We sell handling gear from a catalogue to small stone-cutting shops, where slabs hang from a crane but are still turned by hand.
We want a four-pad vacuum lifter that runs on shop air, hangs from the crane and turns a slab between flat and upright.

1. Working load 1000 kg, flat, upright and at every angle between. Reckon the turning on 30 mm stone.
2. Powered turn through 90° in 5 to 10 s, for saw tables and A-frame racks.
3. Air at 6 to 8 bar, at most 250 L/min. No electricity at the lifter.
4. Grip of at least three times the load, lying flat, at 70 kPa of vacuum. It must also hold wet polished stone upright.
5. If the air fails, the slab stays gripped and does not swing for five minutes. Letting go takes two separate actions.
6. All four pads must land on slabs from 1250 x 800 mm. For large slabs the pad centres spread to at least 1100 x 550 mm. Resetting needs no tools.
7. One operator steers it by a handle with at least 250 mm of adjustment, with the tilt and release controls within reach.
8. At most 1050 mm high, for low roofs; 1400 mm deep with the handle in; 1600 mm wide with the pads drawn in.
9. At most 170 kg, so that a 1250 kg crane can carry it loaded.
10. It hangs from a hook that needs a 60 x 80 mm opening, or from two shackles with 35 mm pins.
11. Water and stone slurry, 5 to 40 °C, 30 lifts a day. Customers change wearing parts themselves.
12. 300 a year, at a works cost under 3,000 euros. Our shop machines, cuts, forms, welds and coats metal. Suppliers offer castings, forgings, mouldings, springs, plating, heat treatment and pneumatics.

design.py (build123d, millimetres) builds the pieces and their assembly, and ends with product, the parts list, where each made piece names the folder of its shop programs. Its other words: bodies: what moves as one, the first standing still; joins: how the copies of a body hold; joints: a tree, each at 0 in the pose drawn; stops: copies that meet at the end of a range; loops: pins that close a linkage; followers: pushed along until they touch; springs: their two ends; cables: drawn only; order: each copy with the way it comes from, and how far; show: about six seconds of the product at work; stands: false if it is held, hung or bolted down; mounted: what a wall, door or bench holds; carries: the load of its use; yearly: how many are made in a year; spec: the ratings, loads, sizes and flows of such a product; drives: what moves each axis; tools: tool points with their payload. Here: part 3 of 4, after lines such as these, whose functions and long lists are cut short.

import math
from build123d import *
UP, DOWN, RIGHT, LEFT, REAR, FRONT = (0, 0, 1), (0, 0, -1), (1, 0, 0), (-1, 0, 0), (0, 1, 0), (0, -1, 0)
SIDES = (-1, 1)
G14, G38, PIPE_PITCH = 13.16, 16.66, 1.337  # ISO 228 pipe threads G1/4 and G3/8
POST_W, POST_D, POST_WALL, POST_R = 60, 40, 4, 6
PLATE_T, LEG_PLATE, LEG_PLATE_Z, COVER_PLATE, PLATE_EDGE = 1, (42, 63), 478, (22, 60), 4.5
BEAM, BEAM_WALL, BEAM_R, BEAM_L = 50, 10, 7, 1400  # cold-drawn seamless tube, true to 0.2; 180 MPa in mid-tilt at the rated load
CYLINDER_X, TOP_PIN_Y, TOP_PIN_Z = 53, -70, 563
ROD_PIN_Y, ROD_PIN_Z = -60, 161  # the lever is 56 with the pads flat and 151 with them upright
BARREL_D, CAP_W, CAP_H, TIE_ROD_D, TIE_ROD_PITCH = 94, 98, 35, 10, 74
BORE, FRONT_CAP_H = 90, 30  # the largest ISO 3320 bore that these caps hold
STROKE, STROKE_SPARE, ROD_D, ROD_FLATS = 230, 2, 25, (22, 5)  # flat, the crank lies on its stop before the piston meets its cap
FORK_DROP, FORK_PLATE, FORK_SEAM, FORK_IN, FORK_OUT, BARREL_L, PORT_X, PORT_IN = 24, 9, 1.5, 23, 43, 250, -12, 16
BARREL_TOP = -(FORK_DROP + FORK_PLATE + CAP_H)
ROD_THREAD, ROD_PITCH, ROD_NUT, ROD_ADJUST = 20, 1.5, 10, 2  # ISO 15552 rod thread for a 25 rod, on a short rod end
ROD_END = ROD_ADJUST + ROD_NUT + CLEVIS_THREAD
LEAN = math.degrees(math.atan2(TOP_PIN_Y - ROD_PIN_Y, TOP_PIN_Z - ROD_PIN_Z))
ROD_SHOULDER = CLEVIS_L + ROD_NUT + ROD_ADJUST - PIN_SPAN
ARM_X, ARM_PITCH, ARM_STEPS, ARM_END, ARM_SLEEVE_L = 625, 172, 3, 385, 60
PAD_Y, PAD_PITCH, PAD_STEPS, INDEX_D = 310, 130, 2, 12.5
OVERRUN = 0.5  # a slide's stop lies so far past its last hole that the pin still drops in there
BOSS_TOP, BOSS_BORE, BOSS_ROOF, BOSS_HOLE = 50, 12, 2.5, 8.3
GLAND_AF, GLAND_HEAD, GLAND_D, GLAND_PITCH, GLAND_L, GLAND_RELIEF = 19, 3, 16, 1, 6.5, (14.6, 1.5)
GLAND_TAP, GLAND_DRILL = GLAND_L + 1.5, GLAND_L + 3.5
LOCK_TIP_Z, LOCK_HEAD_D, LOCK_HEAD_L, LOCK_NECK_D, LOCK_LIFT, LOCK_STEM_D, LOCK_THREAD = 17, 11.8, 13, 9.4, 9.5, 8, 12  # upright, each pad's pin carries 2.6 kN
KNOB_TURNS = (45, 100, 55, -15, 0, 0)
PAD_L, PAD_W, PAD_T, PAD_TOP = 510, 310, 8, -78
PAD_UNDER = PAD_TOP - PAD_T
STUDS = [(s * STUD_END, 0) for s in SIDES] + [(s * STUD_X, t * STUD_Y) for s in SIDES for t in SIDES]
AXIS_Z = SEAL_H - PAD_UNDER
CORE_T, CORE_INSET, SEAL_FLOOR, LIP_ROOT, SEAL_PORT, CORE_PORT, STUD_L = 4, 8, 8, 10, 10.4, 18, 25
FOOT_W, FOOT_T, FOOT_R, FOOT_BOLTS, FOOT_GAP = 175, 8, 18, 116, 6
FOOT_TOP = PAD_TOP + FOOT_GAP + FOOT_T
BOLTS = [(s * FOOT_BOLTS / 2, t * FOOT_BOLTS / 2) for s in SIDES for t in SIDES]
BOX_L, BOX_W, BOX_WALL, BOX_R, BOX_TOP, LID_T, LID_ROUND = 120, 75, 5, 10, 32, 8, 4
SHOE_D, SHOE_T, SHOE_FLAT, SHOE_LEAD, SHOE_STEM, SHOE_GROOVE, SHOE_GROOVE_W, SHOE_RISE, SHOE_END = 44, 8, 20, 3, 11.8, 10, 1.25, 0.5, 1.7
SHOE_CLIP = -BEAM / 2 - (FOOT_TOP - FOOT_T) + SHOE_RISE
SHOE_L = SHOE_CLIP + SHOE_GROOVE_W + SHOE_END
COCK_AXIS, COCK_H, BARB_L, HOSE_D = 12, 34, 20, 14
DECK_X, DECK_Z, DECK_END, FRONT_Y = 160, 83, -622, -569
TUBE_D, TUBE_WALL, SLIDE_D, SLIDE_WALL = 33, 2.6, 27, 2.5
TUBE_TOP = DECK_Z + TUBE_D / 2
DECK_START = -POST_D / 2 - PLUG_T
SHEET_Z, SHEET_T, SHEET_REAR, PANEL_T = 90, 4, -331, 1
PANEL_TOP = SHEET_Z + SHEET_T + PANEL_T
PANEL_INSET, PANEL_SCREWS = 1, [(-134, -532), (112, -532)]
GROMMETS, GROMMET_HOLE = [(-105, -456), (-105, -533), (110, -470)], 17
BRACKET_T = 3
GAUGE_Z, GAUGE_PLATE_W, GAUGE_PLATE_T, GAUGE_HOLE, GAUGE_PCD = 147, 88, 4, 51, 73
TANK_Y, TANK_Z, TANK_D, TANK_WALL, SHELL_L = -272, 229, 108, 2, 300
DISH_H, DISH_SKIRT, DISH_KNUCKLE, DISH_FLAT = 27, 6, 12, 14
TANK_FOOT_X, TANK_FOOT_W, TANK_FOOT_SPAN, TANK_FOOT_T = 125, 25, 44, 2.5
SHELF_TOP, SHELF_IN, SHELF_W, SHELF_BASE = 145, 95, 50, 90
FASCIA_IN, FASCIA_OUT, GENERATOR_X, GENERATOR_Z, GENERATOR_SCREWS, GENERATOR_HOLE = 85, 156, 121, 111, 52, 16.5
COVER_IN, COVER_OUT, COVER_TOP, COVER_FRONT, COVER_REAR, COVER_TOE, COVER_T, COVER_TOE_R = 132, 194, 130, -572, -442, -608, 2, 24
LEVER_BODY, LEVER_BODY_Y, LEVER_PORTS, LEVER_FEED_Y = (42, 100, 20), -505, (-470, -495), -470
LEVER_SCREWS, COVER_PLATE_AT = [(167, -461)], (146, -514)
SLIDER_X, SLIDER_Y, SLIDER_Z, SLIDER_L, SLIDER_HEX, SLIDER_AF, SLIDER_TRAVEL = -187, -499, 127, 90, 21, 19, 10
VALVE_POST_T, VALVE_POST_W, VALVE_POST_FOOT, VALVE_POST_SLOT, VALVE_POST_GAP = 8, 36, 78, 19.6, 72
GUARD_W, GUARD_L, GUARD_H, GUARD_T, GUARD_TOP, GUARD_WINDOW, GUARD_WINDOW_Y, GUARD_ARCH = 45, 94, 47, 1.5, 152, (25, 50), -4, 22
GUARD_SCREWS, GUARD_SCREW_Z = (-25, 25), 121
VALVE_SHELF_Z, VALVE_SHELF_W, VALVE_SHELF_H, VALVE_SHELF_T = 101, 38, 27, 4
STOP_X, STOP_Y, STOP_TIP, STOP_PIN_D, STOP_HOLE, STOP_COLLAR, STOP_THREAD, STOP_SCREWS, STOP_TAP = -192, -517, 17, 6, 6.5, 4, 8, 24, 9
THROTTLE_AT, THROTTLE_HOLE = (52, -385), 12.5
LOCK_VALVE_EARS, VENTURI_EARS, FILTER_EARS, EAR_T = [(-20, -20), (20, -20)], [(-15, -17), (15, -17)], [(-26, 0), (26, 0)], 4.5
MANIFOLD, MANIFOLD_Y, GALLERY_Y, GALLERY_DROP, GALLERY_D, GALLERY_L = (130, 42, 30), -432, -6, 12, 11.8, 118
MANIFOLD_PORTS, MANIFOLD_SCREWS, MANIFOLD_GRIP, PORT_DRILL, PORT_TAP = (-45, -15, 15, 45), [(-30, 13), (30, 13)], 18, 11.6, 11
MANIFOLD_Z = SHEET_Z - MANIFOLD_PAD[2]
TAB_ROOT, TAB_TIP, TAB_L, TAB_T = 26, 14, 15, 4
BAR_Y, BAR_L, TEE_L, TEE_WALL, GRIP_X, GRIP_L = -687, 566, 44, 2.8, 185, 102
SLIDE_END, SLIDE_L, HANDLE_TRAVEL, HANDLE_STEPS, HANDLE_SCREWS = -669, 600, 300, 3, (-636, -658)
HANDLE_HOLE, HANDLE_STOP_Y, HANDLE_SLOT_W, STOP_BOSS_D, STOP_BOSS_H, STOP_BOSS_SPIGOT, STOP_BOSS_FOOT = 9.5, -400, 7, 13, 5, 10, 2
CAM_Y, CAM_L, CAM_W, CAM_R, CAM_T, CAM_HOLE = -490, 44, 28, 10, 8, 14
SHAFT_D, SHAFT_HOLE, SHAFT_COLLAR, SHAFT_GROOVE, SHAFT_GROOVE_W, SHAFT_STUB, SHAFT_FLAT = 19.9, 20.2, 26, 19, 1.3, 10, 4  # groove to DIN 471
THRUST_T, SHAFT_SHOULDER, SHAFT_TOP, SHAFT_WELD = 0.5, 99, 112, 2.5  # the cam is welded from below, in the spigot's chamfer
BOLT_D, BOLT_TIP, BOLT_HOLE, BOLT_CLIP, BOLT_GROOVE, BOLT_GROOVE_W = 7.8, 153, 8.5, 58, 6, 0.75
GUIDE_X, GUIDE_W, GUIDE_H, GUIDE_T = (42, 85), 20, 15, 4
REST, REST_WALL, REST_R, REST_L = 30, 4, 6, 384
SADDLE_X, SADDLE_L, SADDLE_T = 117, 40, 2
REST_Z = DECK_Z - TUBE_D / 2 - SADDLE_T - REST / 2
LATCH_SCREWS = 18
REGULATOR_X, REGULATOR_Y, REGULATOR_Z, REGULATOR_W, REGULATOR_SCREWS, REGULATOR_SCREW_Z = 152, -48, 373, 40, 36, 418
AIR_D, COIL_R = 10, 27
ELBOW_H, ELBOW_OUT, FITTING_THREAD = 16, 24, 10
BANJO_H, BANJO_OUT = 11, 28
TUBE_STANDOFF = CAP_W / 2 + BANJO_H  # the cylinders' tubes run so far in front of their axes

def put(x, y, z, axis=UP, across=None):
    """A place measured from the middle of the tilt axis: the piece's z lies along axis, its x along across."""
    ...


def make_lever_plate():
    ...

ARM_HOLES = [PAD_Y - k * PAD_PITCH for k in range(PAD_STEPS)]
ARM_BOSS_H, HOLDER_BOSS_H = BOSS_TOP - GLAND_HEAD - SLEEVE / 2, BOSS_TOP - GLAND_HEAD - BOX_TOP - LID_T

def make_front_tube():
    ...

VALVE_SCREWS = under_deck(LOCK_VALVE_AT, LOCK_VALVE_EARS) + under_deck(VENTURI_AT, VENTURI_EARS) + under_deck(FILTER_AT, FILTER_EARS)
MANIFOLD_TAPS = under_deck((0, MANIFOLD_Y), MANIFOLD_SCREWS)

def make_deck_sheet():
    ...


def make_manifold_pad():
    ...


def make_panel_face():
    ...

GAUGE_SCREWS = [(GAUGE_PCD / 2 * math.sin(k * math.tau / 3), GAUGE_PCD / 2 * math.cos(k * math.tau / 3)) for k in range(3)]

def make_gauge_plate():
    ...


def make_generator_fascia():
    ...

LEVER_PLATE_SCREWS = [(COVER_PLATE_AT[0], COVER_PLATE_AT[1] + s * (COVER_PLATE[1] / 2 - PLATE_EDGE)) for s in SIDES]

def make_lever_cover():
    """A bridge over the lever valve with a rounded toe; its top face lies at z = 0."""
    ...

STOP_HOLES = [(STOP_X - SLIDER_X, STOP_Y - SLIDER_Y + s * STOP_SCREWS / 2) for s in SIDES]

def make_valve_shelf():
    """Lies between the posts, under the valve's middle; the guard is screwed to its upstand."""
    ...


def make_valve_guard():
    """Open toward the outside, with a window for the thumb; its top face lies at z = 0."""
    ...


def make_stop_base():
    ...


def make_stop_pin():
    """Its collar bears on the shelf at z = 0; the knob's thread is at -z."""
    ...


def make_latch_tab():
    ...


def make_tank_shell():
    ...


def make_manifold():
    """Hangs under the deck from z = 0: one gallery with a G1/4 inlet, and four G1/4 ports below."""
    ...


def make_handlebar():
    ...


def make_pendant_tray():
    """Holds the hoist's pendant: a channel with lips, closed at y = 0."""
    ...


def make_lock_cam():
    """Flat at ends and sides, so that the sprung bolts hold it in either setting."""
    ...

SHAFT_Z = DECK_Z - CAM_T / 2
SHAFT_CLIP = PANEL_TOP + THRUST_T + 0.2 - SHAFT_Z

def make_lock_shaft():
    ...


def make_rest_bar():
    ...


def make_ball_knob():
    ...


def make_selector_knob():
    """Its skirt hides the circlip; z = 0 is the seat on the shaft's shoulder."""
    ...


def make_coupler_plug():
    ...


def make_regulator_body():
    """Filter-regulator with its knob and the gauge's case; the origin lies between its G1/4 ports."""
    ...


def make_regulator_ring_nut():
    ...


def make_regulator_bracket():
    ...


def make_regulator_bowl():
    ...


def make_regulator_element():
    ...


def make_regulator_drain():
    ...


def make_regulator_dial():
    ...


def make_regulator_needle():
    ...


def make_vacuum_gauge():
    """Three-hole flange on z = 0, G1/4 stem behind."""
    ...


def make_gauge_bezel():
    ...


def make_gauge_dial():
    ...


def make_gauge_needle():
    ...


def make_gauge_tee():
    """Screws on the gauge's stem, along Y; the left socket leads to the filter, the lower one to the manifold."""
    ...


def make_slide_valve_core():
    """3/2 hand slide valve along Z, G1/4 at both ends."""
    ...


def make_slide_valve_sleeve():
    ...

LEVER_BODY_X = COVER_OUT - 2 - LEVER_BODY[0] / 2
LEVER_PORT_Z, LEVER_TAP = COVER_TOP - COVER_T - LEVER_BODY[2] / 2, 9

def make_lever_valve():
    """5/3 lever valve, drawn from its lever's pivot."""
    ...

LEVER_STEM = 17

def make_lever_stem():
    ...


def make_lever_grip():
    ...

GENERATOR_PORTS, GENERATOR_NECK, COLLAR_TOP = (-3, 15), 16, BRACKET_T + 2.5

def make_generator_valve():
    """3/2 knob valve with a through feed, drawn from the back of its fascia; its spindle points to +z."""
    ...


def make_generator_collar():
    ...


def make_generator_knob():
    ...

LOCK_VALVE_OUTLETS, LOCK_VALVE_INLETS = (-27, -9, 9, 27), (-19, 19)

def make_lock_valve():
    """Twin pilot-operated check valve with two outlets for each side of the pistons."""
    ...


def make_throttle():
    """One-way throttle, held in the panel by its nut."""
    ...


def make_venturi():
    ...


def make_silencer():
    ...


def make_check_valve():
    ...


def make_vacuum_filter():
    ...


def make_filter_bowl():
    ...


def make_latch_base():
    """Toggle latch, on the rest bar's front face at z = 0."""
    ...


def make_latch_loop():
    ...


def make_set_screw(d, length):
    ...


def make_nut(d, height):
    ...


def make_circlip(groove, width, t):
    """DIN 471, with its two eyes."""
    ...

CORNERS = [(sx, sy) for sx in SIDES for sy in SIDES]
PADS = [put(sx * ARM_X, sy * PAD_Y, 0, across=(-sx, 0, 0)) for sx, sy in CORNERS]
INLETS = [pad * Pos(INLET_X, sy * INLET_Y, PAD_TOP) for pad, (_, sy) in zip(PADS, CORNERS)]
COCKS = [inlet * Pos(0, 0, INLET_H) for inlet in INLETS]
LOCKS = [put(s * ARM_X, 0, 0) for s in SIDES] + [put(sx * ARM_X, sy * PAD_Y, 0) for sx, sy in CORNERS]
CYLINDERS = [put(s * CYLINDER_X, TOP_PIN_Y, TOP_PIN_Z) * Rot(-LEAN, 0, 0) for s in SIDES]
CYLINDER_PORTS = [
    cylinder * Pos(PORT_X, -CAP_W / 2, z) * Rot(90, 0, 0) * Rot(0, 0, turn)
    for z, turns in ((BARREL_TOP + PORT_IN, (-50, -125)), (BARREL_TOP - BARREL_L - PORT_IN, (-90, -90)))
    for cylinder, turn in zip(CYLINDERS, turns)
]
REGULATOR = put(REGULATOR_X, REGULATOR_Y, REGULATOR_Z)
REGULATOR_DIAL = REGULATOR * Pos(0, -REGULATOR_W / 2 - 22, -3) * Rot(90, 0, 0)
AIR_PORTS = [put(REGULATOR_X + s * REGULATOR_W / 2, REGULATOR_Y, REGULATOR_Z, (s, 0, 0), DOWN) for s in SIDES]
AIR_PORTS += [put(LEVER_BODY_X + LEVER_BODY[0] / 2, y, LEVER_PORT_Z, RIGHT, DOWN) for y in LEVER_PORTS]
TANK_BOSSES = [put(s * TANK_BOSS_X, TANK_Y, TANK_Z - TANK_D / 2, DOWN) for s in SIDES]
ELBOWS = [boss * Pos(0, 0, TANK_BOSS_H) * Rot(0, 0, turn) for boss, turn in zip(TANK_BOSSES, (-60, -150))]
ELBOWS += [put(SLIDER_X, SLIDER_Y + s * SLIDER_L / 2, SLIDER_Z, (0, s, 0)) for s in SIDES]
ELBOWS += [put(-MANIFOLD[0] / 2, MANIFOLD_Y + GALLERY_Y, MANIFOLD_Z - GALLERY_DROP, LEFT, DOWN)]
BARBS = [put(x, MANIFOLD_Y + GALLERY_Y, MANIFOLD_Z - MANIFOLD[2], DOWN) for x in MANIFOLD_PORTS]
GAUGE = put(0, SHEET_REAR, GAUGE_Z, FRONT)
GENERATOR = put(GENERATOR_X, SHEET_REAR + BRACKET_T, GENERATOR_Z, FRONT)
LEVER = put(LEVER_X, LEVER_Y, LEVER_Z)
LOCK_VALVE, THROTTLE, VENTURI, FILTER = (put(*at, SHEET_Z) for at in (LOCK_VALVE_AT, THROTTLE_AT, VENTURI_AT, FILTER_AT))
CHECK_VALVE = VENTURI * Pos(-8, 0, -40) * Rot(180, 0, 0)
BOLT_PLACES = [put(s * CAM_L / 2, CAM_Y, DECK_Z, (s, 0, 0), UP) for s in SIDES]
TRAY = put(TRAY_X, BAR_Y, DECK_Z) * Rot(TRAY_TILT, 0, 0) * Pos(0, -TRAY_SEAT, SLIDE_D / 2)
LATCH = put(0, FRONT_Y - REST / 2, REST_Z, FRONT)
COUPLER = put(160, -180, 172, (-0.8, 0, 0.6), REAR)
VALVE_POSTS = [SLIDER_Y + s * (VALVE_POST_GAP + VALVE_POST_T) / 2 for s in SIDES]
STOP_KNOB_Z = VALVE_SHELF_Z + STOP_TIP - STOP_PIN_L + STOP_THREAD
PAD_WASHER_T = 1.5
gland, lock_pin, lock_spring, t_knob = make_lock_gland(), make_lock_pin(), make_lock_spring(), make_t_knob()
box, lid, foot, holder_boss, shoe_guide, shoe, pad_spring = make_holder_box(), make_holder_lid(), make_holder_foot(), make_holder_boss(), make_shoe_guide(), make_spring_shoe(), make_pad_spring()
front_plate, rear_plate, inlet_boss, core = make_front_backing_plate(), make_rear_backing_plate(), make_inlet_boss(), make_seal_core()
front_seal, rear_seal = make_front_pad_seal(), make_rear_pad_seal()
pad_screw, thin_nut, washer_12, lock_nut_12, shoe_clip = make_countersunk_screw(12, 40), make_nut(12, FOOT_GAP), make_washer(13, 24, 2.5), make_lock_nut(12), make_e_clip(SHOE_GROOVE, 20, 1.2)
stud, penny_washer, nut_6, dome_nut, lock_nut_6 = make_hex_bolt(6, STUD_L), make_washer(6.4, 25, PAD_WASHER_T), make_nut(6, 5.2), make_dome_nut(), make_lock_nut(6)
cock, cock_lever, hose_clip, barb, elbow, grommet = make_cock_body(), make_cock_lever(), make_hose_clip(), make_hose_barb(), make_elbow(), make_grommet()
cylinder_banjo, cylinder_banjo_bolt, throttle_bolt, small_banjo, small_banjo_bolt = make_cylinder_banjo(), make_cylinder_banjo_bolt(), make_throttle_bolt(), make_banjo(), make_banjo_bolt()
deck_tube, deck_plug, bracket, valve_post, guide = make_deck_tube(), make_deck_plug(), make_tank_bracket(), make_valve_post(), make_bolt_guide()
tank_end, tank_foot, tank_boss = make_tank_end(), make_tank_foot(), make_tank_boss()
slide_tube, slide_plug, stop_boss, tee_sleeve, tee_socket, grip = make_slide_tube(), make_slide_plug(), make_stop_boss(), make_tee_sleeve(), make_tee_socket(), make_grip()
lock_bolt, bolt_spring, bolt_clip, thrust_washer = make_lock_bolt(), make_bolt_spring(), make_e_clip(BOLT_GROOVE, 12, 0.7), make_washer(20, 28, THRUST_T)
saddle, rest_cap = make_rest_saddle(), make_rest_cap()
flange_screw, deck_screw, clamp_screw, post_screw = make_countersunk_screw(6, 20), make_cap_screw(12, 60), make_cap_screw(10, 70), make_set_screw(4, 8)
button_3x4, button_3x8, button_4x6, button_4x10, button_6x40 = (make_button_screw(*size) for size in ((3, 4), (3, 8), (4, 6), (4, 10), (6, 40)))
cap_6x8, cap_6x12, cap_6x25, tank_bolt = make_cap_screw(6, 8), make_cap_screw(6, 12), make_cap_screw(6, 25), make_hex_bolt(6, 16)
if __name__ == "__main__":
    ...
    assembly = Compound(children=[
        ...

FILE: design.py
        *[place * Pos(0, 0, BOSS_TOP - GLAND_HEAD) * gland for place in LOCKS[:2]],  # Arm gland
        *[place * Pos(0, 0, BOSS_TOP - GLAND_HEAD) * gland for place in LOCKS[2:]],  # Holder gland
        *[place * Pos(0, 0, LOCK_TIP_Z) * lock_pin for place in LOCKS],  # Lock pin
        *[place * Pos(0, 0, LOCK_TIP_Z + LOCK_HEAD_L) * lock_spring for place in LOCKS],  # Lock spring
        *[place * Pos(0, 0, BOSS_TOP) * Rot(0, 0, turn) * t_knob for place, turn in zip(LOCKS, KNOB_TURNS)],  # Lock knob
        *[pad * Pos(0, 0, FOOT_TOP - FOOT_T) * foot for pad in PADS],  # Holder foot
        *[pad * Pos(0, 0, FOOT_TOP) * box for pad in PADS],  # Holder box
        *[pad * Pos(0, 0, BOX_TOP) * lid for pad in PADS],  # Holder lid
        *[pad * Pos(0, 0, BOX_TOP + LID_T) * holder_boss for pad in PADS],  # Holder boss
        *[pad * Pos(0, 0, FOOT_TOP - FOOT_T) * shoe_guide for pad in PADS],  # Shoe guide
        *[pad * Pos(0, 0, FOOT_TOP) * pad_spring for pad in PADS],  # Pad spring
        *[pad * Pos(0, 0, -BEAM / 2) * shoe for pad in PADS],  # Spring shoe
        *[pad * Pos(0, 0, -BEAM / 2 - SHOE_CLIP - SHOE_GROOVE_W) * shoe_clip for pad in PADS],  # Shoe clip
        *[pad * Pos(0, 0, PAD_UNDER) * front_plate for pad in PADS[::2]],  # Front backing plate
        *[pad * Pos(0, 0, PAD_UNDER) * rear_plate for pad in PADS[1::2]],  # Rear backing plate
        *[pad * Pos(x, y, PAD_UNDER) * Rot(180, 0, 0) * pad_screw for pad in PADS for x, y in BOLTS],  # Pad screw
        *[pad * Pos(x, y, PAD_TOP) * thin_nut for pad in PADS for x, y in BOLTS],  # Spacer nut
        *[pad * Pos(x, y, FOOT_TOP) * washer_12 for pad in PADS for x, y in BOLTS],  # Foot washer
        *[pad * Pos(x, y, FOOT_TOP + 2.5) * lock_nut_12 for pad in PADS for x, y in BOLTS],  # Foot nut
        *[pad * Pos(0, 0, PAD_UNDER - CORE_T) * core for pad in PADS],  # Seal core
        *[pad * Pos(x, y, PAD_UNDER - CORE_T) * Rot(180, 0, 0) * stud for pad in PADS for x, y in STUDS],  # Seal stud
        *[pad * Pos(0, 0, PAD_UNDER) * front_seal for pad in PADS[::2]],  # Front pad seal
        *[pad * Pos(0, 0, PAD_UNDER) * rear_seal for pad in PADS[1::2]],  # Rear pad seal
        *[pad * Pos(x, y, PAD_TOP) * penny_washer for pad in PADS for x, y in STUDS],  # Seal washer
        *[pad * Pos(x, y, PAD_TOP + PAD_WASHER_T) * nut_6 for pad in PADS for x, y in STUDS],  # Seal nut
        *[pad * Pos(x, y, PAD_TOP + PAD_WASHER_T + 5.2) * dome_nut for pad in PADS for x, y in STUDS],  # Cap nut
        *[place * inlet_boss for place in INLETS],  # Inlet boss
        *[place * cock for place in COCKS],  # Pad cock
        *[place * Pos(0, 0, COCK_AXIS) * cock_lever for place in COCKS],  # Cock lever
        *[place * Pos(0, 0, COCK_H + 8) * Rot(0, 0, 90) * hose_clip for place in COCKS],  # Hose clip
        *[put(s * DECK_X, DECK_START, DECK_Z, across=FRONT) * deck_tube for s in SIDES],  # Deck tube
        *[put(s * DECK_X, -POST_D / 2, DECK_Z, FRONT) * deck_plug for s in SIDES],  # Deck plug
        put(0, FRONT_Y, DECK_Z) * make_front_tube(),  # Front tube-1
        put(0, 0, SHEET_Z) * make_deck_sheet(),  # Deck sheet-1
        put(0, MANIFOLD_Y, MANIFOLD_Z) * make_manifold_pad(),  # Manifold pad-1
        *[put(s * DECK_X, HANDLE_STOP_Y, DECK_Z - TUBE_D / 2, DOWN) * stop_boss for s in SIDES],  # Stop boss
        *[put(s * x - GUIDE_T / 2, CAM_Y, DECK_Z, RIGHT) * guide for s in SIDES for x in GUIDE_X],  # Bolt guide
        GAUGE * Pos(0, 0, -GAUGE_PLATE_T) * make_gauge_plate(),  # Gauge plate-1
        *[put(s * (DECK_X + BRACKET_T / 2), TANK_Y, TUBE_TOP, (-s, 0, 0), (0, -s, 0)) * bracket for s in SIDES],  # Tank bracket
        put(0, SHEET_REAR + BRACKET_T, 0, FRONT) * make_generator_fascia(),  # Generator fascia-1
        put(0, 0, COVER_TOP) * make_lever_cover(),  # Lever cover-1
        *[put(SLIDER_X, y + VALVE_POST_T / 2, SLIDER_Z, FRONT) * valve_post for y in VALVE_POSTS],  # Valve post
        put(SLIDER_X, SLIDER_Y, VALVE_SHELF_Z) * make_valve_shelf(),  # Valve shelf-1
        put(0, FRONT_Y - TUBE_D / 2, DECK_Z - TAB_T / 2) * make_latch_tab(),  # Latch tab-1
        *[put(s * DECK_X, POST_D / 2, DECK_Z, REAR) * washer_12 for s in SIDES],  # Deck washer
        *[put(s * DECK_X, POST_D / 2 + 2.5, DECK_Z, REAR) * deck_screw for s in SIDES],  # Deck screw
        put(0, 0, SHEET_Z + SHEET_T) * make_panel_face(),  # Panel face-1
        *[put(x, y, PANEL_TOP) * button_4x6 for x, y in PANEL_SCREWS],  # Panel screw
        *[put(x, y, PANEL_TOP) * grommet for x, y in GROMMETS],  # Grommet
        put(0, TANK_Y, TANK_Z) * make_tank_shell(),  # Tank shell-1
        *[put(s * (SHELL_L / 2 + DISH_H), TANK_Y, TANK_Z, (-s, 0, 0)) * tank_end for s in SIDES],  # Tank end
        *[put(s * TANK_FOOT_X, TANK_Y, SHELF_TOP) * tank_foot for s in SIDES],  # Tank foot
        *[place * tank_boss for place in TANK_BOSSES],  # Tank boss
        *[put(s * TANK_FOOT_X, TANK_Y, SHELF_TOP - BRACKET_T, DOWN) * tank_bolt for s in SIDES],  # Tank bolt
        *[put(s * TANK_FOOT_X, TANK_Y, SHELF_TOP + TANK_FOOT_T) * lock_nut_6 for s in SIDES],  # Tank nut
        *[place * elbow for place in ELBOWS],  # Elbow
        GAUGE * make_vacuum_gauge(),  # Vacuum gauge-1
        GAUGE * make_gauge_bezel(),  # Gauge bezel-1
        GAUGE * Pos(0, 0, 4) * make_gauge_dial(),  # Gauge dial-1
        GAUGE * Pos(0, 0, 5) * Rot(0, 0, -45) * make_gauge_needle(),  # Gauge needle-1
        *[GAUGE * Pos(x, y, 1.5) * button_4x6 for x, y in GAUGE_SCREWS],  # Panel screw
        put(0, TANK_Y, GAUGE_Z) * make_gauge_tee(),  # Gauge tee-1
        GENERATOR * make_generator_valve(),  # Generator valve-1
        GENERATOR * make_generator_collar(),  # Generator collar-1
        GENERATOR * make_generator_knob(),  # Generator knob-1
        *[GENERATOR * Pos(s * GENERATOR_SCREWS / 2, 0, BRACKET_T) * button_4x10 for s in SIDES],  # Valve screw
        LEVER * make_lever_valve(),  # Lever valve-1
        LEVER * make_lever_stem(),  # Lever stem-1
        LEVER * Pos(0, 0, LEVER_STEM) * make_lever_grip(),  # Lever grip-1
        *[put(x, y, COVER_TOP) * button_4x10 for x, y in LEVER_SCREWS],  # Valve screw
        put(*COVER_PLATE_AT, COVER_TOP) * make_lever_plate(),  # Lever plate-1
        *[put(x, y, COVER_TOP + PLATE_T) * button_3x8 for x, y in LEVER_PLATE_SCREWS],  # Ear screw
        *[place * small_banjo for place in AIR_PORTS],  # Banjo
        *[place * small_banjo_bolt for place in AIR_PORTS],  # Banjo bolt
        put(SLIDER_X, SLIDER_Y, SLIDER_Z, FRONT, UP) * make_slide_valve_core(),  # Slide valve core-1
        *[put(SLIDER_X - SLIDER_AF / 2 - 8, y, SLIDER_Z, LEFT) * post_screw for y in VALVE_POSTS],  # Post screw
        put(SLIDER_X, SLIDER_Y + SLIDER_L / 2 - SLIDER_HEX, SLIDER_Z, FRONT) * make_slide_valve_sleeve(),  # Slide valve sleeve-1
        put(SLIDER_X, SLIDER_Y, GUARD_TOP) * make_valve_guard(),  # Valve guard-1
        *[put(SLIDER_X + GUARD_W / 2, SLIDER_Y + y, GUARD_SCREW_Z, RIGHT) * button_4x6 for y in GUARD_SCREWS],  # Panel screw
        put(STOP_X, STOP_Y, VALVE_SHELF_Z) * make_stop_base(),  # Stop base-1
        put(STOP_X, STOP_Y, VALVE_SHELF_Z) * make_stop_pin(),  # Stop pin-1
        put(STOP_X, STOP_Y, VALVE_SHELF_Z - STOP_COLLAR, DOWN) * lock_spring,  # Lock spring
        put(STOP_X, STOP_Y, STOP_KNOB_Z, DOWN) * make_ball_knob(),  # Stop knob-1
        *[put(SLIDER_X + x, SLIDER_Y + y, VALVE_SHELF_Z + VALVE_SHELF_T) * button_4x10 for x, y in STOP_HOLES],  # Valve screw
        LOCK_VALVE * make_lock_valve(),  # Lock valve-1
        THROTTLE * make_throttle(),  # Throttle-1
        put(*THROTTLE_AT, PANEL_TOP) * make_nut(12, 6),  # Throttle nut-1
        VENTURI * make_venturi(),  # Venturi-1
        VENTURI * Pos(-25, 0, -20) * Rot(0, -90, 0) * make_silencer(),  # Silencer-1
        CHECK_VALVE * make_check_valve(),  # Check valve-1
        FILTER * make_vacuum_filter(),  # Vacuum filter-1
        FILTER * make_filter_bowl(),  # Filter bowl-1
        *[put(x, y, SHEET_Z - EAR_T, DOWN) * button_3x8 for x, y in VALVE_SCREWS],  # Ear screw
        put(0, MANIFOLD_Y, MANIFOLD_Z) * make_manifold(),  # Manifold-1
        *[put(x, y, MANIFOLD_Z - MANIFOLD_GRIP, DOWN) * cap_6x25 for x, y in MANIFOLD_TAPS],  # Manifold screw
        *[place * barb for place in BARBS],  # Hose barb
        *[place * Pos(0, 0, 14) * Rot(0, 0, 180) * hose_clip for place in BARBS],  # Hose clip
        REGULATOR * make_regulator_body(),  # Regulator body-1
        REGULATOR * make_regulator_ring_nut(),  # Regulator ring nut-1
        REGULATOR * make_regulator_bracket(),  # Regulator bracket-1
        REGULATOR * make_regulator_bowl(),  # Regulator bowl-1
        REGULATOR * make_regulator_element(),  # Regulator element-1
        REGULATOR * make_regulator_drain(),  # Regulator drain-1
        REGULATOR_DIAL * make_regulator_dial(),  # Regulator dial-1
        REGULATOR_DIAL * Pos(0, 0, 1) * Rot(0, 0, 220) * make_regulator_needle(),  # Regulator needle-1
        *[put(REGULATOR_X + s * REGULATOR_SCREWS / 2, -POST_D / 2 - 2, REGULATOR_SCREW_Z, FRONT) * button_4x6 for s in SIDES],  # Regulator screw
        COUPLER * make_coupler_plug(),  # Coupler plug-1
        put(0, CAM_Y, SHAFT_Z) * make_lock_cam(),  # Lock cam-1
        put(0, CAM_Y, SHAFT_Z) * make_lock_shaft(),  # Lock shaft-1
        *[put(0, CAM_Y, z) * thrust_washer for z in (SHEET_Z - THRUST_T, PANEL_TOP)],  # Thrust washer
        put(0, CAM_Y, SHAFT_Z + SHAFT_CLIP + 0.05) * make_circlip(SHAFT_GROOVE, 2.6, 1.2),  # Shaft circlip-1
        put(0, CAM_Y, SHAFT_SHOULDER) * make_selector_knob(),  # Handle knob-1
        put(0, CAM_Y + SHAFT_FLAT + 6, SHAFT_SHOULDER + 9, REAR) * make_set_screw(4, 6),  # Knob screw-1
        *[place * lock_bolt for place in BOLT_PLACES],  # Lock bolt
        *[place * Pos(0, 0, BOLT_CLIP - CAM_L / 2 + BOLT_GROOVE_W - 0.7) * bolt_clip for place in BOLT_PLACES],  # Bolt clip
        *[place * Pos(0, 0, BOLT_CLIP - CAM_L / 2 + BOLT_GROOVE_W) * bolt_spring for place in BOLT_PLACES],  # Bolt spring
        *[put(s * DECK_X, SLIDE_END, DECK_Z, across=REAR) * slide_tube for s in SIDES],  # Slide tube
        *[put(s * DECK_X, SLIDE_END, DECK_Z, REAR, UP) * slide_plug for s in SIDES],  # Slide plug
        *[put(s * DECK_X, HANDLE_STOP_Y, DECK_Z - TUBE_D / 2 - STOP_BOSS_H, DOWN) * cap_6x12 for s in SIDES],  # Handle stop screw
        put(0, BAR_Y, DECK_Z) * make_handlebar(),  # Handlebar-1
        *[put(s * DECK_X, BAR_Y, DECK_Z) * tee_sleeve for s in SIDES],  # Tee sleeve
        *[put(s * DECK_X, BAR_Y, DECK_Z, across=REAR) * tee_socket for s in SIDES],  # Tee socket
        TRAY * make_pendant_tray(),  # Pendant tray-1
        *[put(s * DECK_X, y, TUBE_TOP) * button_6x40 for s in SIDES for y in HANDLE_SCREWS],  # Handle screw
        *[put(s * DECK_X, y, DECK_Z - TUBE_D / 2, DOWN) * lock_nut_6 for s in SIDES for y in HANDLE_SCREWS],  # Handle nut
        *[put(s * GRIP_X, BAR_Y, DECK_Z, (s, 0, 0)) * grip for s in SIDES],  # Grip

        put(0, FRONT_Y, REST_Z) * make_rest_bar(),  # Rest bar-1
        *[put(s * SADDLE_X, FRONT_Y, DECK_Z) * saddle for s in SIDES],  # Rest saddle
        *[put(s * REST_L / 2, FRONT_Y, REST_Z, (s, 0, 0)) * rest_cap for s in SIDES],  # Rest cap
        LATCH * make_latch_base(),  # Latch base-1
        LATCH * make_latch_loop(),  # Latch loop-1
        *[LATCH * Pos(s * LATCH_SCREWS / 2, 0, 2) * button_4x6 for s in SIDES],  # Panel screw
    ])


# ---------------------------------------------------------------- tubes and hoses


def spot(x, y, z):
    return Vector(x, y, z + AXIS_Z)


def on(place, x=0, y=0, z=0):
    return (place * Pos(x, y, z)).position


def stop(body, point, way):
    return [body, [round(v, 1) for v in point], [round(v, 3) for v in way.normalized()]]


def bent(*corners, radius=32):
    """A tube on the frame: straight runs, with a bend of that radius at each corner."""
    through = [stop("frame", corners[0], corners[1] - corners[0])]
    for before, corner, after in zip(corners, corners[1:], corners[2:]):
        a, b = (corner - before).normalized(), (after - corner).normalized()
        half = math.radians(a.get_angle(b)) / 2
        leg = radius * math.tan(half)
        arc = [(corner - a * leg, a), (corner + (b - a).normalized() * radius * (1 / math.cos(half) - 1), a + b), (corner + b * leg, b)]
        through += [stop("frame", p, way) for p, way in arc if min(math.dist(p, through[-1][1]), (p - corners[-1]).length) > 6]
    return {"d": AIR_D, "finish": ORANGE, "through": through + [stop("frame", corners[-1], corners[-1] - corners[-2])]}


def draped(d, finish, leaves, arrives, *points):
    """A hose that flows through (body, point) pairs, and leaves and arrives along the given ways."""
    at = [p for _, p in points]
    inner = [(b - a).normalized() * (c - b).length + (c - b).normalized() * (b - a).length for a, b, c in zip(at, at[1:], at[2:])]
    return {"d": d, "finish": finish, "through": [stop(body, p, way) for (body, p), way in zip(points, [leaves, *inner, arrives])]}


def way_of(place, x=0, y=0, z=0):
    return on(place, x, y, z) - on(place)


ORANGE, CLEAR_HOSE = "#f4500f plastic", "#a9abad plastic"
HANDS = ("left", "right")
PAD_NAMES = [f"{end} {hand} pad" for hand in HANDS for end in ("front", "rear")]
LOCK_NAMES = [f"{hand} arm pin" for hand in HANDS] + [f"{pad} pin" for pad in PAD_NAMES]
COCK_NAMES = [f"{pad} cock" for pad in PAD_NAMES]


def elbow_end(k, beyond=0):
    return on(ELBOWS[k], ELBOW_OUT + beyond, 0, ELBOW_H)


def banjo_end(place, beyond=0):
    return on(place, BANJO_OUT + beyond, 0, BANJO_H)


def level(point, z):
    return Vector(point.X, point.Y, z + AXIS_Z)


def through_grommet(k, lean, z):
    return spot(GROMMETS[k][0] + lean, GROMMETS[k][1], z)


def cylinder_tubes(k):
    s, body, middle = SIDES[k], f"{HANDS[k]} cylinder", put(0, TOP_PIN_Y, TOP_PIN_Z) * Rot(-LEAN, 0, 0)
    inner, outer = (on(LOCK_VALVE, s * x, 20, -16) for x in LOCK_VALVE_OUTLETS[2:])
    sweep = (((-25, -112), (-10, -170)), ((12, -105), (6, -170)))[k]
    top = draped(AIR_D, ORANGE, way_of(CYLINDER_PORTS[k], 1), Vector(FRONT), (body, banjo_end(CYLINDER_PORTS[k])), *[(body, on(middle, x, -TUBE_STANDOFF, z)) for x, z in sweep],
                 *[(body, on(middle, s * 5.2, -TUBE_STANDOFF, z)) for z in (-240, -300, -370)], ("frame", inner + Vector(0, 125, 32)), ("frame", inner + Vector(0, 55, 0)), ("frame", inner))
    bottom = draped(AIR_D, ORANGE, way_of(CYLINDER_PORTS[2 + k], 1), Vector(FRONT), (body, banjo_end(CYLINDER_PORTS[2 + k])), ("frame", outer + Vector((-28, 10)[k], 145, 45)), ("frame", outer + Vector(0, 55, 0)), ("frame", outer))
    return [top, bottom]


COIL_SPINE = [
    (207, -62, 320), (207, -62, 290), (211, -62, 259), (215, -63, 226), (219, -65, 195), (223, -68, 165), (229, -72, 136), (233, -78, 109), (236, -86, 84), (239, -96, 60),
    (241, -108, 38), (240, -124, 20), (238, -146, 9), (235, -170, 10), (231, -191, 22), (226, -204, 42), (221, -208, 66), (215, -204, 90), (206, -195, 112), (196, -186, 134),
]


def coiled_hose():
    """From the regulator's inlet, one turn for each step of the spine, to the coupler plug."""
    spine, points = [spot(*p) for p in COIL_SPINE], []
    for before, a, b, after in zip(spine[:1] + spine, spine, spine[1:], spine[2:] + spine[-1:]):
        for k in range(6):
            axis = ((b - before).normalized() * (6 - k) + (after - a).normalized() * k).normalized()
            turn, side = math.tau * k / 6, axis.cross(Vector(RIGHT)).normalized()
            points.append(a + (b - a) * (k / 6) - side.cross(axis) * (COIL_R * math.cos(turn)) + side * (COIL_R * math.sin(turn)))
    ends = [banjo_end(AIR_PORTS[1]), *points[1:-2], on(COUPLER)]
    return draped(AIR_D, ORANGE, Vector(DOWN), way_of(COUPLER, z=1), *[("frame", p) for p in ends])


SLACK_LOOP = [(-50, -430, -32), (-40, -385, -72), (-50, -315, -90), (-108, -290, -90), (-152, -345, -74), (-168, -435, -52)]  # for the pad that swings farthest from the deck
REAR_LOOPS = [  # slack to take a rear pad off its arm and refit it turned, with the cock outboard
    [(-6, -428, -21), (28, -370, -83), (29, -271, -83), (-23, -236, -51), (-73, -240, -28), (-124, -256, -10)],
    [(56, -407, -59), (53, -359, -90), (86, -275, -76), (130, -279, -39), (169, -315, -27)],
]
HOSE_RUNS = [  # from the manifold: the points that hang from the deck, then those that go with the pad
    ([*SLACK_LOOP, (-196, -508, -54), (-236, -576, -85), (-311, -616, -99)], [(-446, -547, -22), (-486, -501, 24), (-530, -456, 38)]),
    ([*REAR_LOOPS[0], (-190, -262, 12), (-253, -205, 35), (-304, -130, 34)], [(-430, 130, 38), (-481, 280, 26), (-539, 375, 36)]),
    ([(72, -432, -20), (140, -415, -22), (211, -384, -28), (273, -328, -70), (347, -238, -82)], [(466, -110, 18), (505, -140, 66), (544, -185, 50)]),
    ([*REAR_LOOPS[1], (214, -343, -55), (277, -304, -95), (348, -222, -99)], [(494, -62, 18), (530, 50, 48), (553, 152, 42)]),
]


def pad_hose(k):
    barb, cock, (hanging, carried) = BARBS[(0, 1, 3, 2)[k]], COCKS[k], HOSE_RUNS[k]
    return draped(HOSE_D, CLEAR_HOSE, Vector(DOWN), Vector(DOWN), ("frame", on(barb, z=6)), ("frame", on(barb, z=6 + BARB_L)), *[("frame", spot(*p)) for p in hanging],
                  *[(PAD_NAMES[k], spot(*p)) for p in carried], (PAD_NAMES[k], on(cock, z=COCK_H + BARB_L)), (PAD_NAMES[k], on(cock, z=COCK_H)))


def air_tubes():
    supply, inlet = banjo_end(AIR_PORTS[0]), on(GENERATOR, 12, 0, -38)
    to_venturi, to_lever = (on(GENERATOR, x, -16, -22) for x in GENERATOR_PORTS)
    lever_a, lever_b = (banjo_end(place) for place in AIR_PORTS[2:])
    throttle_out, throttle_in = (on(THROTTLE, s * 10, 0, -28) for s in SIDES)
    lock_a, lock_b = (on(LOCK_VALVE, x, 0, -32) for x in LOCK_VALVE_INLETS)
    suction, tee_in, tee_out = on(CHECK_VALVE, z=32), spot(0, TANK_Y, GAUGE_Z - ELBOW_OUT), spot(-ELBOW_OUT, TANK_Y, GAUGE_Z)
    filter_out, filter_in = (on(FILTER, 0, s * 26, -32) for s in SIDES)
    return [
        bent(supply, level(supply, GENERATOR_Z), inlet + Vector(0, 60, 0), inlet),
        bent(to_venturi, level(to_venturi, SHEET_Z - 28), on(VENTURI, 15, 17, -28)),
        bent(to_lever, level(to_lever, 42), through_grommet(2, -1.2, 42), through_grommet(2, -1.2, LEVER_PORT_Z), spot(LEVER_BODY_X - LEVER_BODY[0] / 2 - 6, LEVER_FEED_Y, LEVER_PORT_Z)),
        bent(lever_a, level(lever_a, 28), level(throttle_in, 28), throttle_in),
        bent(throttle_out, level(throttle_out, 25), level(lock_a, 25), lock_a),
        bent(lever_b, level(lever_b, 14), level(lock_b, 14), lock_b),
        bent(suction, level(suction, -16), spot(95, -250, -16), elbow_end(1, 52), elbow_end(1)),
        bent(elbow_end(4), level(elbow_end(4), 8), spot(-72, -360, 8), spot(-58, -285, 86), level(tee_in, 91), tee_in),
        bent(tee_out, tee_out + Vector(-26, 0, 0), filter_in + Vector(0, 50, 0), filter_in),
        bent(filter_out, through_grommet(0, 0.6, SHEET_Z - 32), through_grommet(0, 0.6, SLIDER_Z), elbow_end(3, 14), elbow_end(3)),
        bent(elbow_end(2), elbow_end(2, 14), through_grommet(1, 0.6, SLIDER_Z), through_grommet(1, 0.6, 25), spot(-140, -400, 25), spot(-140, -215, 25), elbow_end(0, 45), elbow_end(0)),
    ]


# ---------------------------------------------------------------- product

S355, S235, DC01, STAINLESS, FREE_CUTTING, ACETAL = "structural steel S355", "mild steel S235", "steel DC01", "stainless steel 304", "free-cutting steel 11SMnPb30", "acetal (POM)"
YELLOW, ZINC, BLACK, WHITE, RED = "#f9a50b paint", "zinc steel", "black plastic", "white plastic", "#dc1428 plastic"
CYLINDER = f"pneumatic tie-rod cylinder, bore {BORE}, stroke {STROKE}, 10 bar, cushioned, made to order with rear fork and short rod end"
FLOW_CONTROL = "push-in meter-out flow control G3/8 with sunk needle, for 10 mm tube"
DOWN_REGULATOR = "push-in banjo pressure regulator G3/8, set to 4 bar, with reverse check and two-way restrictor, for 10 mm tube"
SERVICE_UNIT = "air filter-regulator G1/4, 10 bar, with gauge and bracket"
BOWL = "clear screw-on bowl with drain for the filter-regulator"
VACUUM_GAUGE = "vacuum gauge 50 mm, -100 to 0 kPa, with three-hole flange"
COCK, SLIDE_VALVE, LEVER_VALVE, KNOB_VALVE = "mini ball valve G1/4 with 10 mm hose barb", "3/2 hand slide valve G1/4", "5/3 hand lever valve G1/4, spring centred, open centre", "3/2 rotary knob valve with detent, 10 mm push-in"
BANJO, LATCH_UNIT, FILTER_UNIT = "push-in banjo fitting G1/4", "toggle latch with loop", "vacuum filter with twist-off bowl, 10 mm push-in"


def made(material, finish, *names, **more):
    return {name: {"folder": name.lower().replace(" ", "_"), "material": material, "finish": finish, **more} for name in names}


def bought(name, finish, material, grams, *threads, **more):
    return {"bought": name, "finish": finish, "material": material, "grams": grams, **({"threads": list(threads)} if threads else {}), **more}


def thread(male, d, start, way, length, pitch=PIPE_PITCH):
    return {"male": male, "d": d, "pitch": pitch, "from": list(start), "to": list(Vector(start) + Vector(way) * length)}


def pipe_end(length, d=G14):
    return thread(True, d, (0, 0, 0), DOWN, length)


def some(name, first, last=None):
    return [f"{name}-{k}" for k in range(first, (last or first) + 1)]


def set_of(k, count, *names):
    """The copies of the k-th set, where each set has count of every name."""
    return [copy for name in names for copy in some(name, k * count + 1, (k + 1) * count)]


def one(*names):
    return set_of(0, 1, *names)


def two(*names):
    return set_of(0, 2, *names)


def backing(k):
    return f"{('Front', 'Rear')[k % 2]} backing plate-{k // 2 + 1}"


def seal(k):
    return f"{('Front', 'Rear')[k % 2]} pad seal-{k // 2 + 1}"


def welds(first, *others):
    return [[first, other, "weld"] for other in others]


def step(copies, way=None, travel=None, **more):
    return {"put": [copies] if isinstance(copies, str) else copies, **({"from": list(way), "travel": travel} if way else {}), **more}


def group(name, steps, way=None, travel=None, **more):
    return [{"group": name, "steps": steps}, step(f"@{name}", way, travel, **more)]


def outward(name, travel, first=1, sign=1):
    return [step(f"{name}-{first + k}", (sign * s, 0, 0), travel) for k, s in enumerate(SIDES)]


def joint(name, kind, base, at, axis, span=None, **more):
    return {"name": name, "type": kind, "on": base, "moves": more.pop("moves", name), "at": list(at), "axis": list(axis), **({"range": list(span)} if span else {}), **more}


def lock_steps(k, gland):
    """Gland, spring, pin and knob make a plunger, which is screwed in over a hole of the tube."""
    return group(f"{LOCK_NAMES[k]} plunger", [step(gland), step(f"Lock spring-{k + 1}", DOWN, 25), step(f"Lock pin-{k + 1}", DOWN, 50), step(f"Lock knob-{k + 1}", UP, 20)], UP, 40)


def pad_steps(k):
    sx, sy = CORNERS[k]
    holder = [
        step(f"Holder foot-{k + 1}"),
        step(f"Shoe guide-{k + 1}", UP, 20),
        step(f"Holder box-{k + 1}", UP, 20),
        step(f"Holder lid-{k + 1}", UP, 20),
        step(f"Holder boss-{k + 1}", UP, 30),
        step(f"Pad spring-{k + 1}", path=[[0, 0, 45], [90, 0, 0]]),
        step(f"Spring shoe-{k + 1}", path=[[0, 0, SHOE_L - 2], [90, 0, 0]]),
        step(f"Shoe clip-{k + 1}", (sx, 0, 0), 110),
    ]
    sealing = [step(f"Seal core-{k + 1}"), step(set_of(k, 6, "Seal stud"), DOWN, 30), step(seal(k), in_place="poured")]  # pressed and cured on the core in its mould
    return group(PAD_NAMES[k], [
        step(backing(k)),
        step(f"Inlet boss-{k + 1}", UP, 20),
        step(set_of(k, 4, "Pad screw"), DOWN, 45),
        step(set_of(k, 4, "Spacer nut"), UP, 40),
        *group(f"{PAD_NAMES[k]} holder", holder, UP, 40),
        step(set_of(k, 4, "Foot washer"), UP, 25),
        step(set_of(k, 4, "Foot nut"), UP, 25),
        *group(f"{PAD_NAMES[k]} seal", sealing, DOWN, 30),
        *[step(set_of(k, 6, name), UP, 20) for name in ("Seal washer", "Seal nut", "Cap nut")],
        step(set_of(k, 1, "Pad cock", "Cock lever"), UP, 20),
        step(f"Hose clip-{k + 1}", UP, 20),
    ], (0, sy, 0), 200) + lock_steps(2 + k, f"Holder gland-{k + 1}")


ARM_STOPS, INNER_STOPS = ("Beam stop screw-1", "Beam stop screw-4"), some("Beam stop screw", 5, 6)


def arm_steps(k):
    steps = [step(f"Arm sleeve-{k + 1}"), step(f"Arm tube-{2 * k + 1}", FRONT, 20), step(f"Arm tube-{2 * k + 2}", REAR, 20), step(f"Arm boss-{k + 1}", UP, 20)]
    stops = [ARM_STOPS[k], *set_of(k, 2, "Pad stop screw")]
    return group(f"{HANDS[k]} arm", steps, (SIDES[k], 0, 0), 130) + lock_steps(k, f"Arm gland-{k + 1}") + [step(stops, DOWN, 15)]


TOP_FITTING, BOTTOM_FITTING = ("Cylinder banjo", "Cylinder banjo bolt"), ("Throttle banjo", "Throttle bolt")


def cylinder_parts(k):
    return set_of(k, 1, "Cylinder barrel", "Cylinder rear cap", "Cylinder front cap") + set_of(k, 4, "Tie rod")


def cylinder_steps(k):
    along = way_of(CYLINDERS[k], z=-1)
    steps = [step(cylinder_parts(k) + [f"Piston rod-{k + 1}"]), step(f"Rod nut-{k + 1}", along, 45), step(f"Rod clevis-{k + 1}", along, 30)]
    steps += [step(set_of(k, 1, *fitting), way_of(CYLINDERS[k], y=-1), 20) for fitting in (TOP_FITTING, BOTTOM_FITTING)]
    return group(f"{HANDS[k]} cylinder", steps, FRONT, 150)


PORTAL_STEPS = [
    step("Portal head-1"),
    *[step(f"{name} leg-1", (s, 0, 0), 80) for name, s in zip(("Left", "Right"), SIDES)],
    step("Portal tie-1", FRONT, 50),
    step(two("Leg spacer"), REAR, 50),
    step(two("Pivot housing"), DOWN, 30),
    step("Eye plate-1", UP, 20),
    *[step(lug, FRONT, 50) for lug in some("Cylinder lug", 1, 4)],
]
DECK_STEPS = [
    step("Front tube-1"),
    *outward("Deck tube", 30),
    step(two("Deck plug"), REAR, 40),
    step(two("Stop boss"), DOWN, 20),
    step("Deck sheet-1", UP, 30),
    step("Manifold pad-1", DOWN, 20),
    step(some("Bolt guide", 1, 4), DOWN, 20),
    step("Gauge plate-1", REAR, 20),
    step(two("Tank bracket"), UP, 20),
    step("Generator fascia-1", UP, 70),
    step("Lever cover-1", UP, 20),
    step(two("Valve post"), LEFT, 30),
    step("Valve shelf-1", UP, 60),
    step("Latch tab-1", FRONT, 20),
]
TANK_STEPS = [step("Tank shell-1"), step(two("Tank boss"), DOWN, 20), *outward("Tank end", 20), step(two("Tank foot"), DOWN, 20), step(two("Elbow"), DOWN, 20)]
HANDLE_STEPS_IN = [
    *group("handlebar", [step("Handlebar-1"), *outward("Tee sleeve", 160), step(two("Tee socket"), REAR, 20), step("Pendant tray-1", UP, 20)]),
    step(two("Slide plug"), REAR, 60),
    step(two("Slide tube"), REAR, 60),
    step(some("Handle screw", 1, 4), UP, 45),
    step(some("Handle nut", 1, 4), DOWN, 15),
    *outward("Grip", 110),
]
CONTROL_STEPS = [
    *group("deck weldment", DECK_STEPS),
    step("Panel face-1", UP, 120),
    step(two("Panel screw"), UP, 10),
    step(some("Grommet", 1, 3), UP, 10),
    *group("handle", HANDLE_STEPS_IN, FRONT, 580),
    step(two("Handle stop screw"), DOWN, 15),
    *group("lock spindle", [step("Lock cam-1"), step("Lock shaft-1", UP, 20), step("Thrust washer-1", UP, 30)], DOWN, 50),
    step("Thrust washer-2", UP, 25),
    step("Shaft circlip-1", UP, 25),
    step("Handle knob-1", UP, 25),
    step("Knob screw-1", REAR, 12),
    step(two("Bolt spring"), DOWN, 30),
    *outward("Lock bolt", 170),
    step(two("Bolt clip"), DOWN, 30),
    *group("manifold", [step("Manifold-1"), step(some("Hose barb", 1, 4), DOWN, 20), step("Elbow-5", LEFT, 20), step(some("Hose clip", 5, 8), DOWN, 20)], DOWN, 40),
    step(two("Manifold screw"), DOWN, 50),
    *group("ejector", [step("Venturi-1"), step("Silencer-1", LEFT, 20), step("Check valve-1", DOWN, 20)], DOWN, 40),
    step("Lock valve-1", DOWN, 40),
    step(one("Vacuum filter", "Filter bowl"), DOWN, 40),
    step(some("Ear screw", 3, 8), DOWN, 20),
    step("Throttle-1", DOWN, 40),
    step("Throttle nut-1", UP, 25),
    step(one("Generator valve", "Generator knob"), REAR, 160),
    step("Generator collar-1", FRONT, 20),
    step(two("Valve screw"), FRONT, 15),
    step(one("Vacuum gauge", "Gauge bezel", "Gauge dial", "Gauge needle"), FRONT, 50),
    step(some("Panel screw", 3, 5), FRONT, 10),
    step("Gauge tee-1", REAR, 20),
    step(one("Lever valve", "Lever stem"), path=[[0, 0, -6], [70, 0, 0]]),
    step("Valve screw-3", UP, 12),
    step("Lever grip-1", UP, 15),
    step("Lever plate-1", UP, 10),
    step(two("Ear screw"), UP, 12),
    *[step(set_of(k, 1, "Banjo", "Banjo bolt"), RIGHT, 20) for k in (2, 3)],
    *group("stop", [step("Stop base-1"), step("Lock spring-7", UP, 30), step("Stop pin-1", UP, 45), step("Stop knob-1", DOWN, 20)], DOWN, 40),
    step(some("Valve screw", 4, 5), UP, 12),
    step(one("Slide valve core", "Slide valve sleeve"), UP, 50),
    step(two("Post screw"), LEFT, 12),
    step("Elbow-3", FRONT, 20),
    step("Elbow-4", REAR, 20),
    step("Valve guard-1", UP, 60),
    step(some("Panel screw", 6, 7), RIGHT, 10),
    *group("tank", TANK_STEPS, UP, 60),
    *[step(f"Tank nut-{k + 1}", path=[[0, 0, 1], [40 * s, 0, 0]]) for k, s in enumerate(SIDES)],
    step(two("Tank bolt"), DOWN, 18),
]
REGULATOR_PARTS = one(*[f"Regulator {name}" for name in ("body", "ring nut", "bracket", "element", "dial", "needle")])
PAD_TRAVEL = PAD_Y - ARM_HOLES[-1] + OVERRUN
PISTONS = 2 * math.pi * BORE**2 / 4
CRANK_ARM = (TOP_PIN_Y * ROD_PIN_Y + TOP_PIN_Z * ROD_PIN_Z) / math.hypot(TOP_PIN_Y + ROD_PIN_Z, TOP_PIN_Z - ROD_PIN_Y) / 1000  # m, with the pads upright


def unlocked(lift):
    return {name: LOCK_LIFT * lift for name in LOCK_NAMES} | {"handle lock": 90 * lift}


def spaced(holes):
    """Arms and pads so many holes in from the outermost."""
    return {f"{hand} arm": -ARM_PITCH * holes for hand in HANDS} | {pad: -PAD_PITCH * holes for pad in PAD_NAMES}


product = {
    "name": "Four-pad vacuum lifter for stone slabs, 1000 kg, air-powered tilt",
    "yearly": 300,
    "pieces": {
        **made(S355, YELLOW, "Portal head", "Left leg", "Right leg", "Portal tie", "Eye plate", "Cylinder lug", "Pivot housing", "Crank sleeve", "Crank cap", "Crank plate", "Deck tube", "Deck plug", "Front tube"),
        **made(S355, YELLOW, "Holder foot", "Holder box", "Holder lid", "Front backing plate", "Rear backing plate", "Handlebar", "Tee sleeve", "Tee socket"),
        **made(S235, YELLOW, "Leg spacer", "Inlet boss", "Deck sheet", "Bolt guide", "Gauge plate", "Tank bracket", "Generator fascia", "Valve post", "Valve shelf", "Latch tab", "Rest bar"),
        **made(S235, YELLOW, "Manifold pad", "Stop boss", "Pendant tray", "Shoe guide"),
        **made(DC01, YELLOW, "Lever cover", "Valve guard", "Rest saddle"),
        **made("steel C45", ZINC, "Main beam"),  # nothing is welded to it
        **made(S355, ZINC, "Arm sleeve", "Arm tube", "Slide tube"),
        **made(S235, ZINC, "Pivot flange", "Lock cam", "Lock shaft", "Slide plug", "Seal core"),
        **made(S235, ZINC, "Arm boss", threads=[thread(False, GLAND_D, (0, 0, ARM_BOSS_H), DOWN, GLAND_TAP, GLAND_PITCH)]),
        **made(S235, YELLOW, "Holder boss", threads=[thread(False, GLAND_D, (0, 0, HOLDER_BOSS_H), DOWN, GLAND_TAP, GLAND_PITCH)]),
        **made(FREE_CUTTING, ZINC, "Arm gland", threads=[thread(True, GLAND_D, (0, 0, 0), DOWN, GLAND_L, GLAND_PITCH)]),
        **made(FREE_CUTTING, YELLOW, "Holder gland", threads=[thread(True, GLAND_D, (0, 0, 0), DOWN, GLAND_L, GLAND_PITCH)]),
        **made("steel C45", "blackened steel", "Rod clevis"),
        **made("alloy steel 42CrMo4", ZINC, "Top pin", "Rod pin", "Lock pin"),  # quenched and tempered as sold
        **made(FREE_CUTTING, ZINC, "Lock bolt", "Stop pin"),
        **made(STAINLESS, "chrome", "Tank shell", "Tank end", "Tank foot", "Tank boss"),
        **made(STAINLESS, "stainless steel", "Panel face"),
        **made("spring steel", "blackened steel", "Lock spring", "Pad spring", "Bolt spring"),
        **made(ACETAL, WHITE, "Pivot bush", "Spring shoe"),
        **made("rubber EPDM", "#eef2f0 plastic", "Front pad seal", "Rear pad seal"),
        **made("aluminium 6061-T6", "aluminium", "Manifold", "Stop base"),
        **made("aluminium 5052-H32", "#2c2c30 paint", "Data plate", "Lever plate"),
        **{name: {"bought": size, "finish": ZINC} for name, size in {
            "Plate screw": "ISO7380 M3x4", "Panel screw": "ISO7380 M4x6", "Valve screw": "ISO7380 M4x10", "Regulator screw": "ISO7380 M4x6", "Handle screw": "ISO7380 M6x40",
            "Ear screw": "ISO7380 M3x8", "Handle stop screw": "ISO4762 M6x12", "Pad stop screw": "ISO4762 M6x8", "Beam stop screw": "ISO4762 M6x8", "Manifold screw": "ISO4762 M6x25", "Deck screw": "ISO4762 M12x60", "Knob screw": "ISO4026 M4x6",
            "Flange screw": "ISO10642 M6x20", "Tank bolt": "ISO4017 M6x16", "Seal stud": "ISO4017 M6x25", "Clamp screw": "ISO4762 M10x70", "Post screw": "ISO4026 M4x8",
            "Seal nut": "ISO4032 M6", "Cap nut": "DIN1587 M6", "Tank nut": "ISO7040 M6", "Handle nut": "ISO7040 M6", "Foot nut": "ISO7040 M12",
            "Spacer nut": "ISO4035 M12", "Throttle nut": "ISO4035 M12x1", "Rod nut": "ISO4035 M20x1.5",
            "Foot washer": "ISO7089 M12", "Deck washer": "ISO7089 M12", "Pin washer": "ISO7089 M14", "Shoe clip": "DIN6799 10", "Bolt clip": "DIN6799 6",
        }.items()},
        "Pad screw": bought("countersunk socket screw DIN 7991 M12 x 40, 10.9", ZINC, "bolt steel 23MnB4", 38, thread(True, 12, (0, 0, -6), DOWN, 34, 1.75)),
        "Seal washer": bought("penny washer 6.4 x 25 x 1.5", "stainless steel", STAINLESS, 5),
        "Thrust washer": bought("shim washer 20 x 28 x 0.5", "brass", "brass C260", 1),
        "Pin circlip": bought("circlip DIN 471 14 x 1", "blackened steel", "spring steel", 0.6, flexible=True),
        "Shaft circlip": bought("circlip DIN 471 20 x 1.2", "blackened steel", "spring steel", 1.3, flexible=True),
        "Cylinder barrel": bought(CYLINDER, "aluminium", "aluminium 6063-T6", 400),
        "Cylinder rear cap": bought(CYLINDER, "#26262a paint", "aluminium A380", 1450, thread(False, G38, (PORT_X, -CAP_W / 2, BARREL_TOP + PORT_IN), REAR, 12)),
        "Cylinder front cap": bought(CYLINDER, "#26262a paint", "aluminium A380", 700, thread(False, G38, (PORT_X, -CAP_W / 2, BARREL_TOP - BARREL_L - PORT_IN), REAR, 12)),
        "Tie rod": bought(CYLINDER, ZINC, "steel C45", 190),
        "Piston rod": bought(CYLINDER, "chrome", "hardened shaft steel", 1700, thread(True, ROD_THREAD, (0, 0, ROD_SHOULDER), DOWN, ROD_END, ROD_PITCH)),
        "Cylinder banjo": bought(FLOW_CONTROL, WHITE, "PBT-GF30", 12),
        "Cylinder banjo bolt": bought(FLOW_CONTROL, "brass", "brass C360", 40, pipe_end(8, G38)),
        "Throttle banjo": bought(DOWN_REGULATOR, WHITE, "PBT-GF30", 12),
        "Throttle bolt": bought(DOWN_REGULATOR, "brass", "brass C360", 50, pipe_end(8, G38)),
        "Banjo": bought(BANJO, WHITE, "PBT-GF30", 10),
        "Banjo bolt": bought(BANJO, "brass", "brass C360", 26, pipe_end(8)),
        "Elbow": bought("push-in swivel elbow G1/4 for 10 mm tube", WHITE, "PBT-GF30", 24, pipe_end(FITTING_THREAD)),
        "Gauge tee": bought("push-in tee, G1/4 female, for 10 mm tube", WHITE, "PBT-GF30", 34, thread(False, G14, (0, SHEET_REAR + 28 - TANK_Y, 0), REAR, 12)),
        "Hose barb": bought("hose barb G1/4 x 10", "brass", "brass C360", 23, pipe_end(8)),
        "Hose clip": bought("worm-drive hose clip 10-16", "stainless steel", STAINLESS, 7),
        "Tube tie": bought("cable tie 3.6 x 100", WHITE, "PA6", 0.5),
        "Coupler plug": bought("quick coupler plug 13 mm for 10 mm tube", ZINC, "steel C45", 32),
        "Grommet": bought("rubber grommet 13 x 17", "#f0463c plastic", "rubber NBR", 1),
        "Pad cock": bought(COCK, "brass", "brass CW617N", 60, pipe_end(8)),
        "Cock lever": bought(COCK, RED, "brass CW617N", 18),
        "Lock knob": bought("T-handle knob 66 with M8 brass insert", RED, "PA6-GF30", 26, thread(False, LOCK_STEM_D, (0, 0, 0), UP, LOCK_THREAD + 2, 1.25)),
        "Stop knob": bought("ball knob DIN 319 20 x M6 with steel insert", "#262a3a plastic", "bakelite", 7, thread(False, STOP_PIN_D, (0, 0, 0), UP, STOP_THREAD + 1, 1)),
        "Handle knob": bought("wing pointer knob for a 10 mm shaft", RED, "PA6-GF30", 12, thread(False, 4, (0, 5, 9), REAR, 8, 0.7)),
        "Tube cap": bought("ribbed rubber tube cap 50 x 50", WHITE, "rubber EPDM", 22),
        "Beam cap": bought("ribbed rubber tube cap 50 x 50 for a 10 mm wall", WHITE, "rubber EPDM", 20),
        "Rest cap": bought("ribbed rubber tube cap 30 x 30", WHITE, "rubber EPDM", 9),
        "Grip": bought("rubber hand grip for 27 mm tube", "black rubber", "rubber NBR", 40),
        "Latch base": bought(LATCH_UNIT, YELLOW, DC01, 24),
        "Latch loop": bought(LATCH_UNIT, "blackened steel", S235, 6),
        "Regulator body": bought(SERVICE_UNIT, BLACK, "aluminium A380", 210, thread(False, 30, (0, 0, -18), UP, 6, 1), *[thread(False, G14, (s * REGULATOR_W / 2, 0, 0), (-s, 0, 0), 10) for s in SIDES]),
        "Regulator ring nut": bought(SERVICE_UNIT, RED, ACETAL, 5),
        "Regulator bracket": bought(SERVICE_UNIT, ZINC, DC01, 40),
        "Regulator bowl": bought(BOWL, "clear", "PC", 16, thread(True, 30, (0, 0, -18), UP, 5, 1)),
        "Regulator element": bought(SERVICE_UNIT, "brass", "sintered bronze", 25),
        "Regulator drain": bought(BOWL, BLACK, ACETAL, 2),
        "Regulator dial": bought(SERVICE_UNIT, "white paint", "aluminium 5052-H32", 3),
        "Regulator needle": bought(SERVICE_UNIT, "black paint", "aluminium 5052-H32", 0.1),
        "Vacuum gauge": bought(VACUUM_GAUGE, "chrome", STAINLESS, 190, thread(True, G14, (0, 0, -26), DOWN, 12)),
        "Gauge bezel": bought(VACUUM_GAUGE, "black rubber", "ABS", 5),
        "Gauge dial": bought(VACUUM_GAUGE, "white paint", "aluminium 5052-H32", 4),
        "Gauge needle": bought(VACUUM_GAUGE, "black paint", "aluminium 5052-H32", 0.1),
        "Slide valve core": bought(SLIDE_VALVE, "chrome", "brass C360", 120, *[thread(False, G14, (0, 0, s * SLIDER_L / 2), (0, 0, -s), 10) for s in SIDES]),
        "Slide valve sleeve": bought(SLIDE_VALVE, "#2f7fd0 paint", "aluminium 6061-T6", 48),
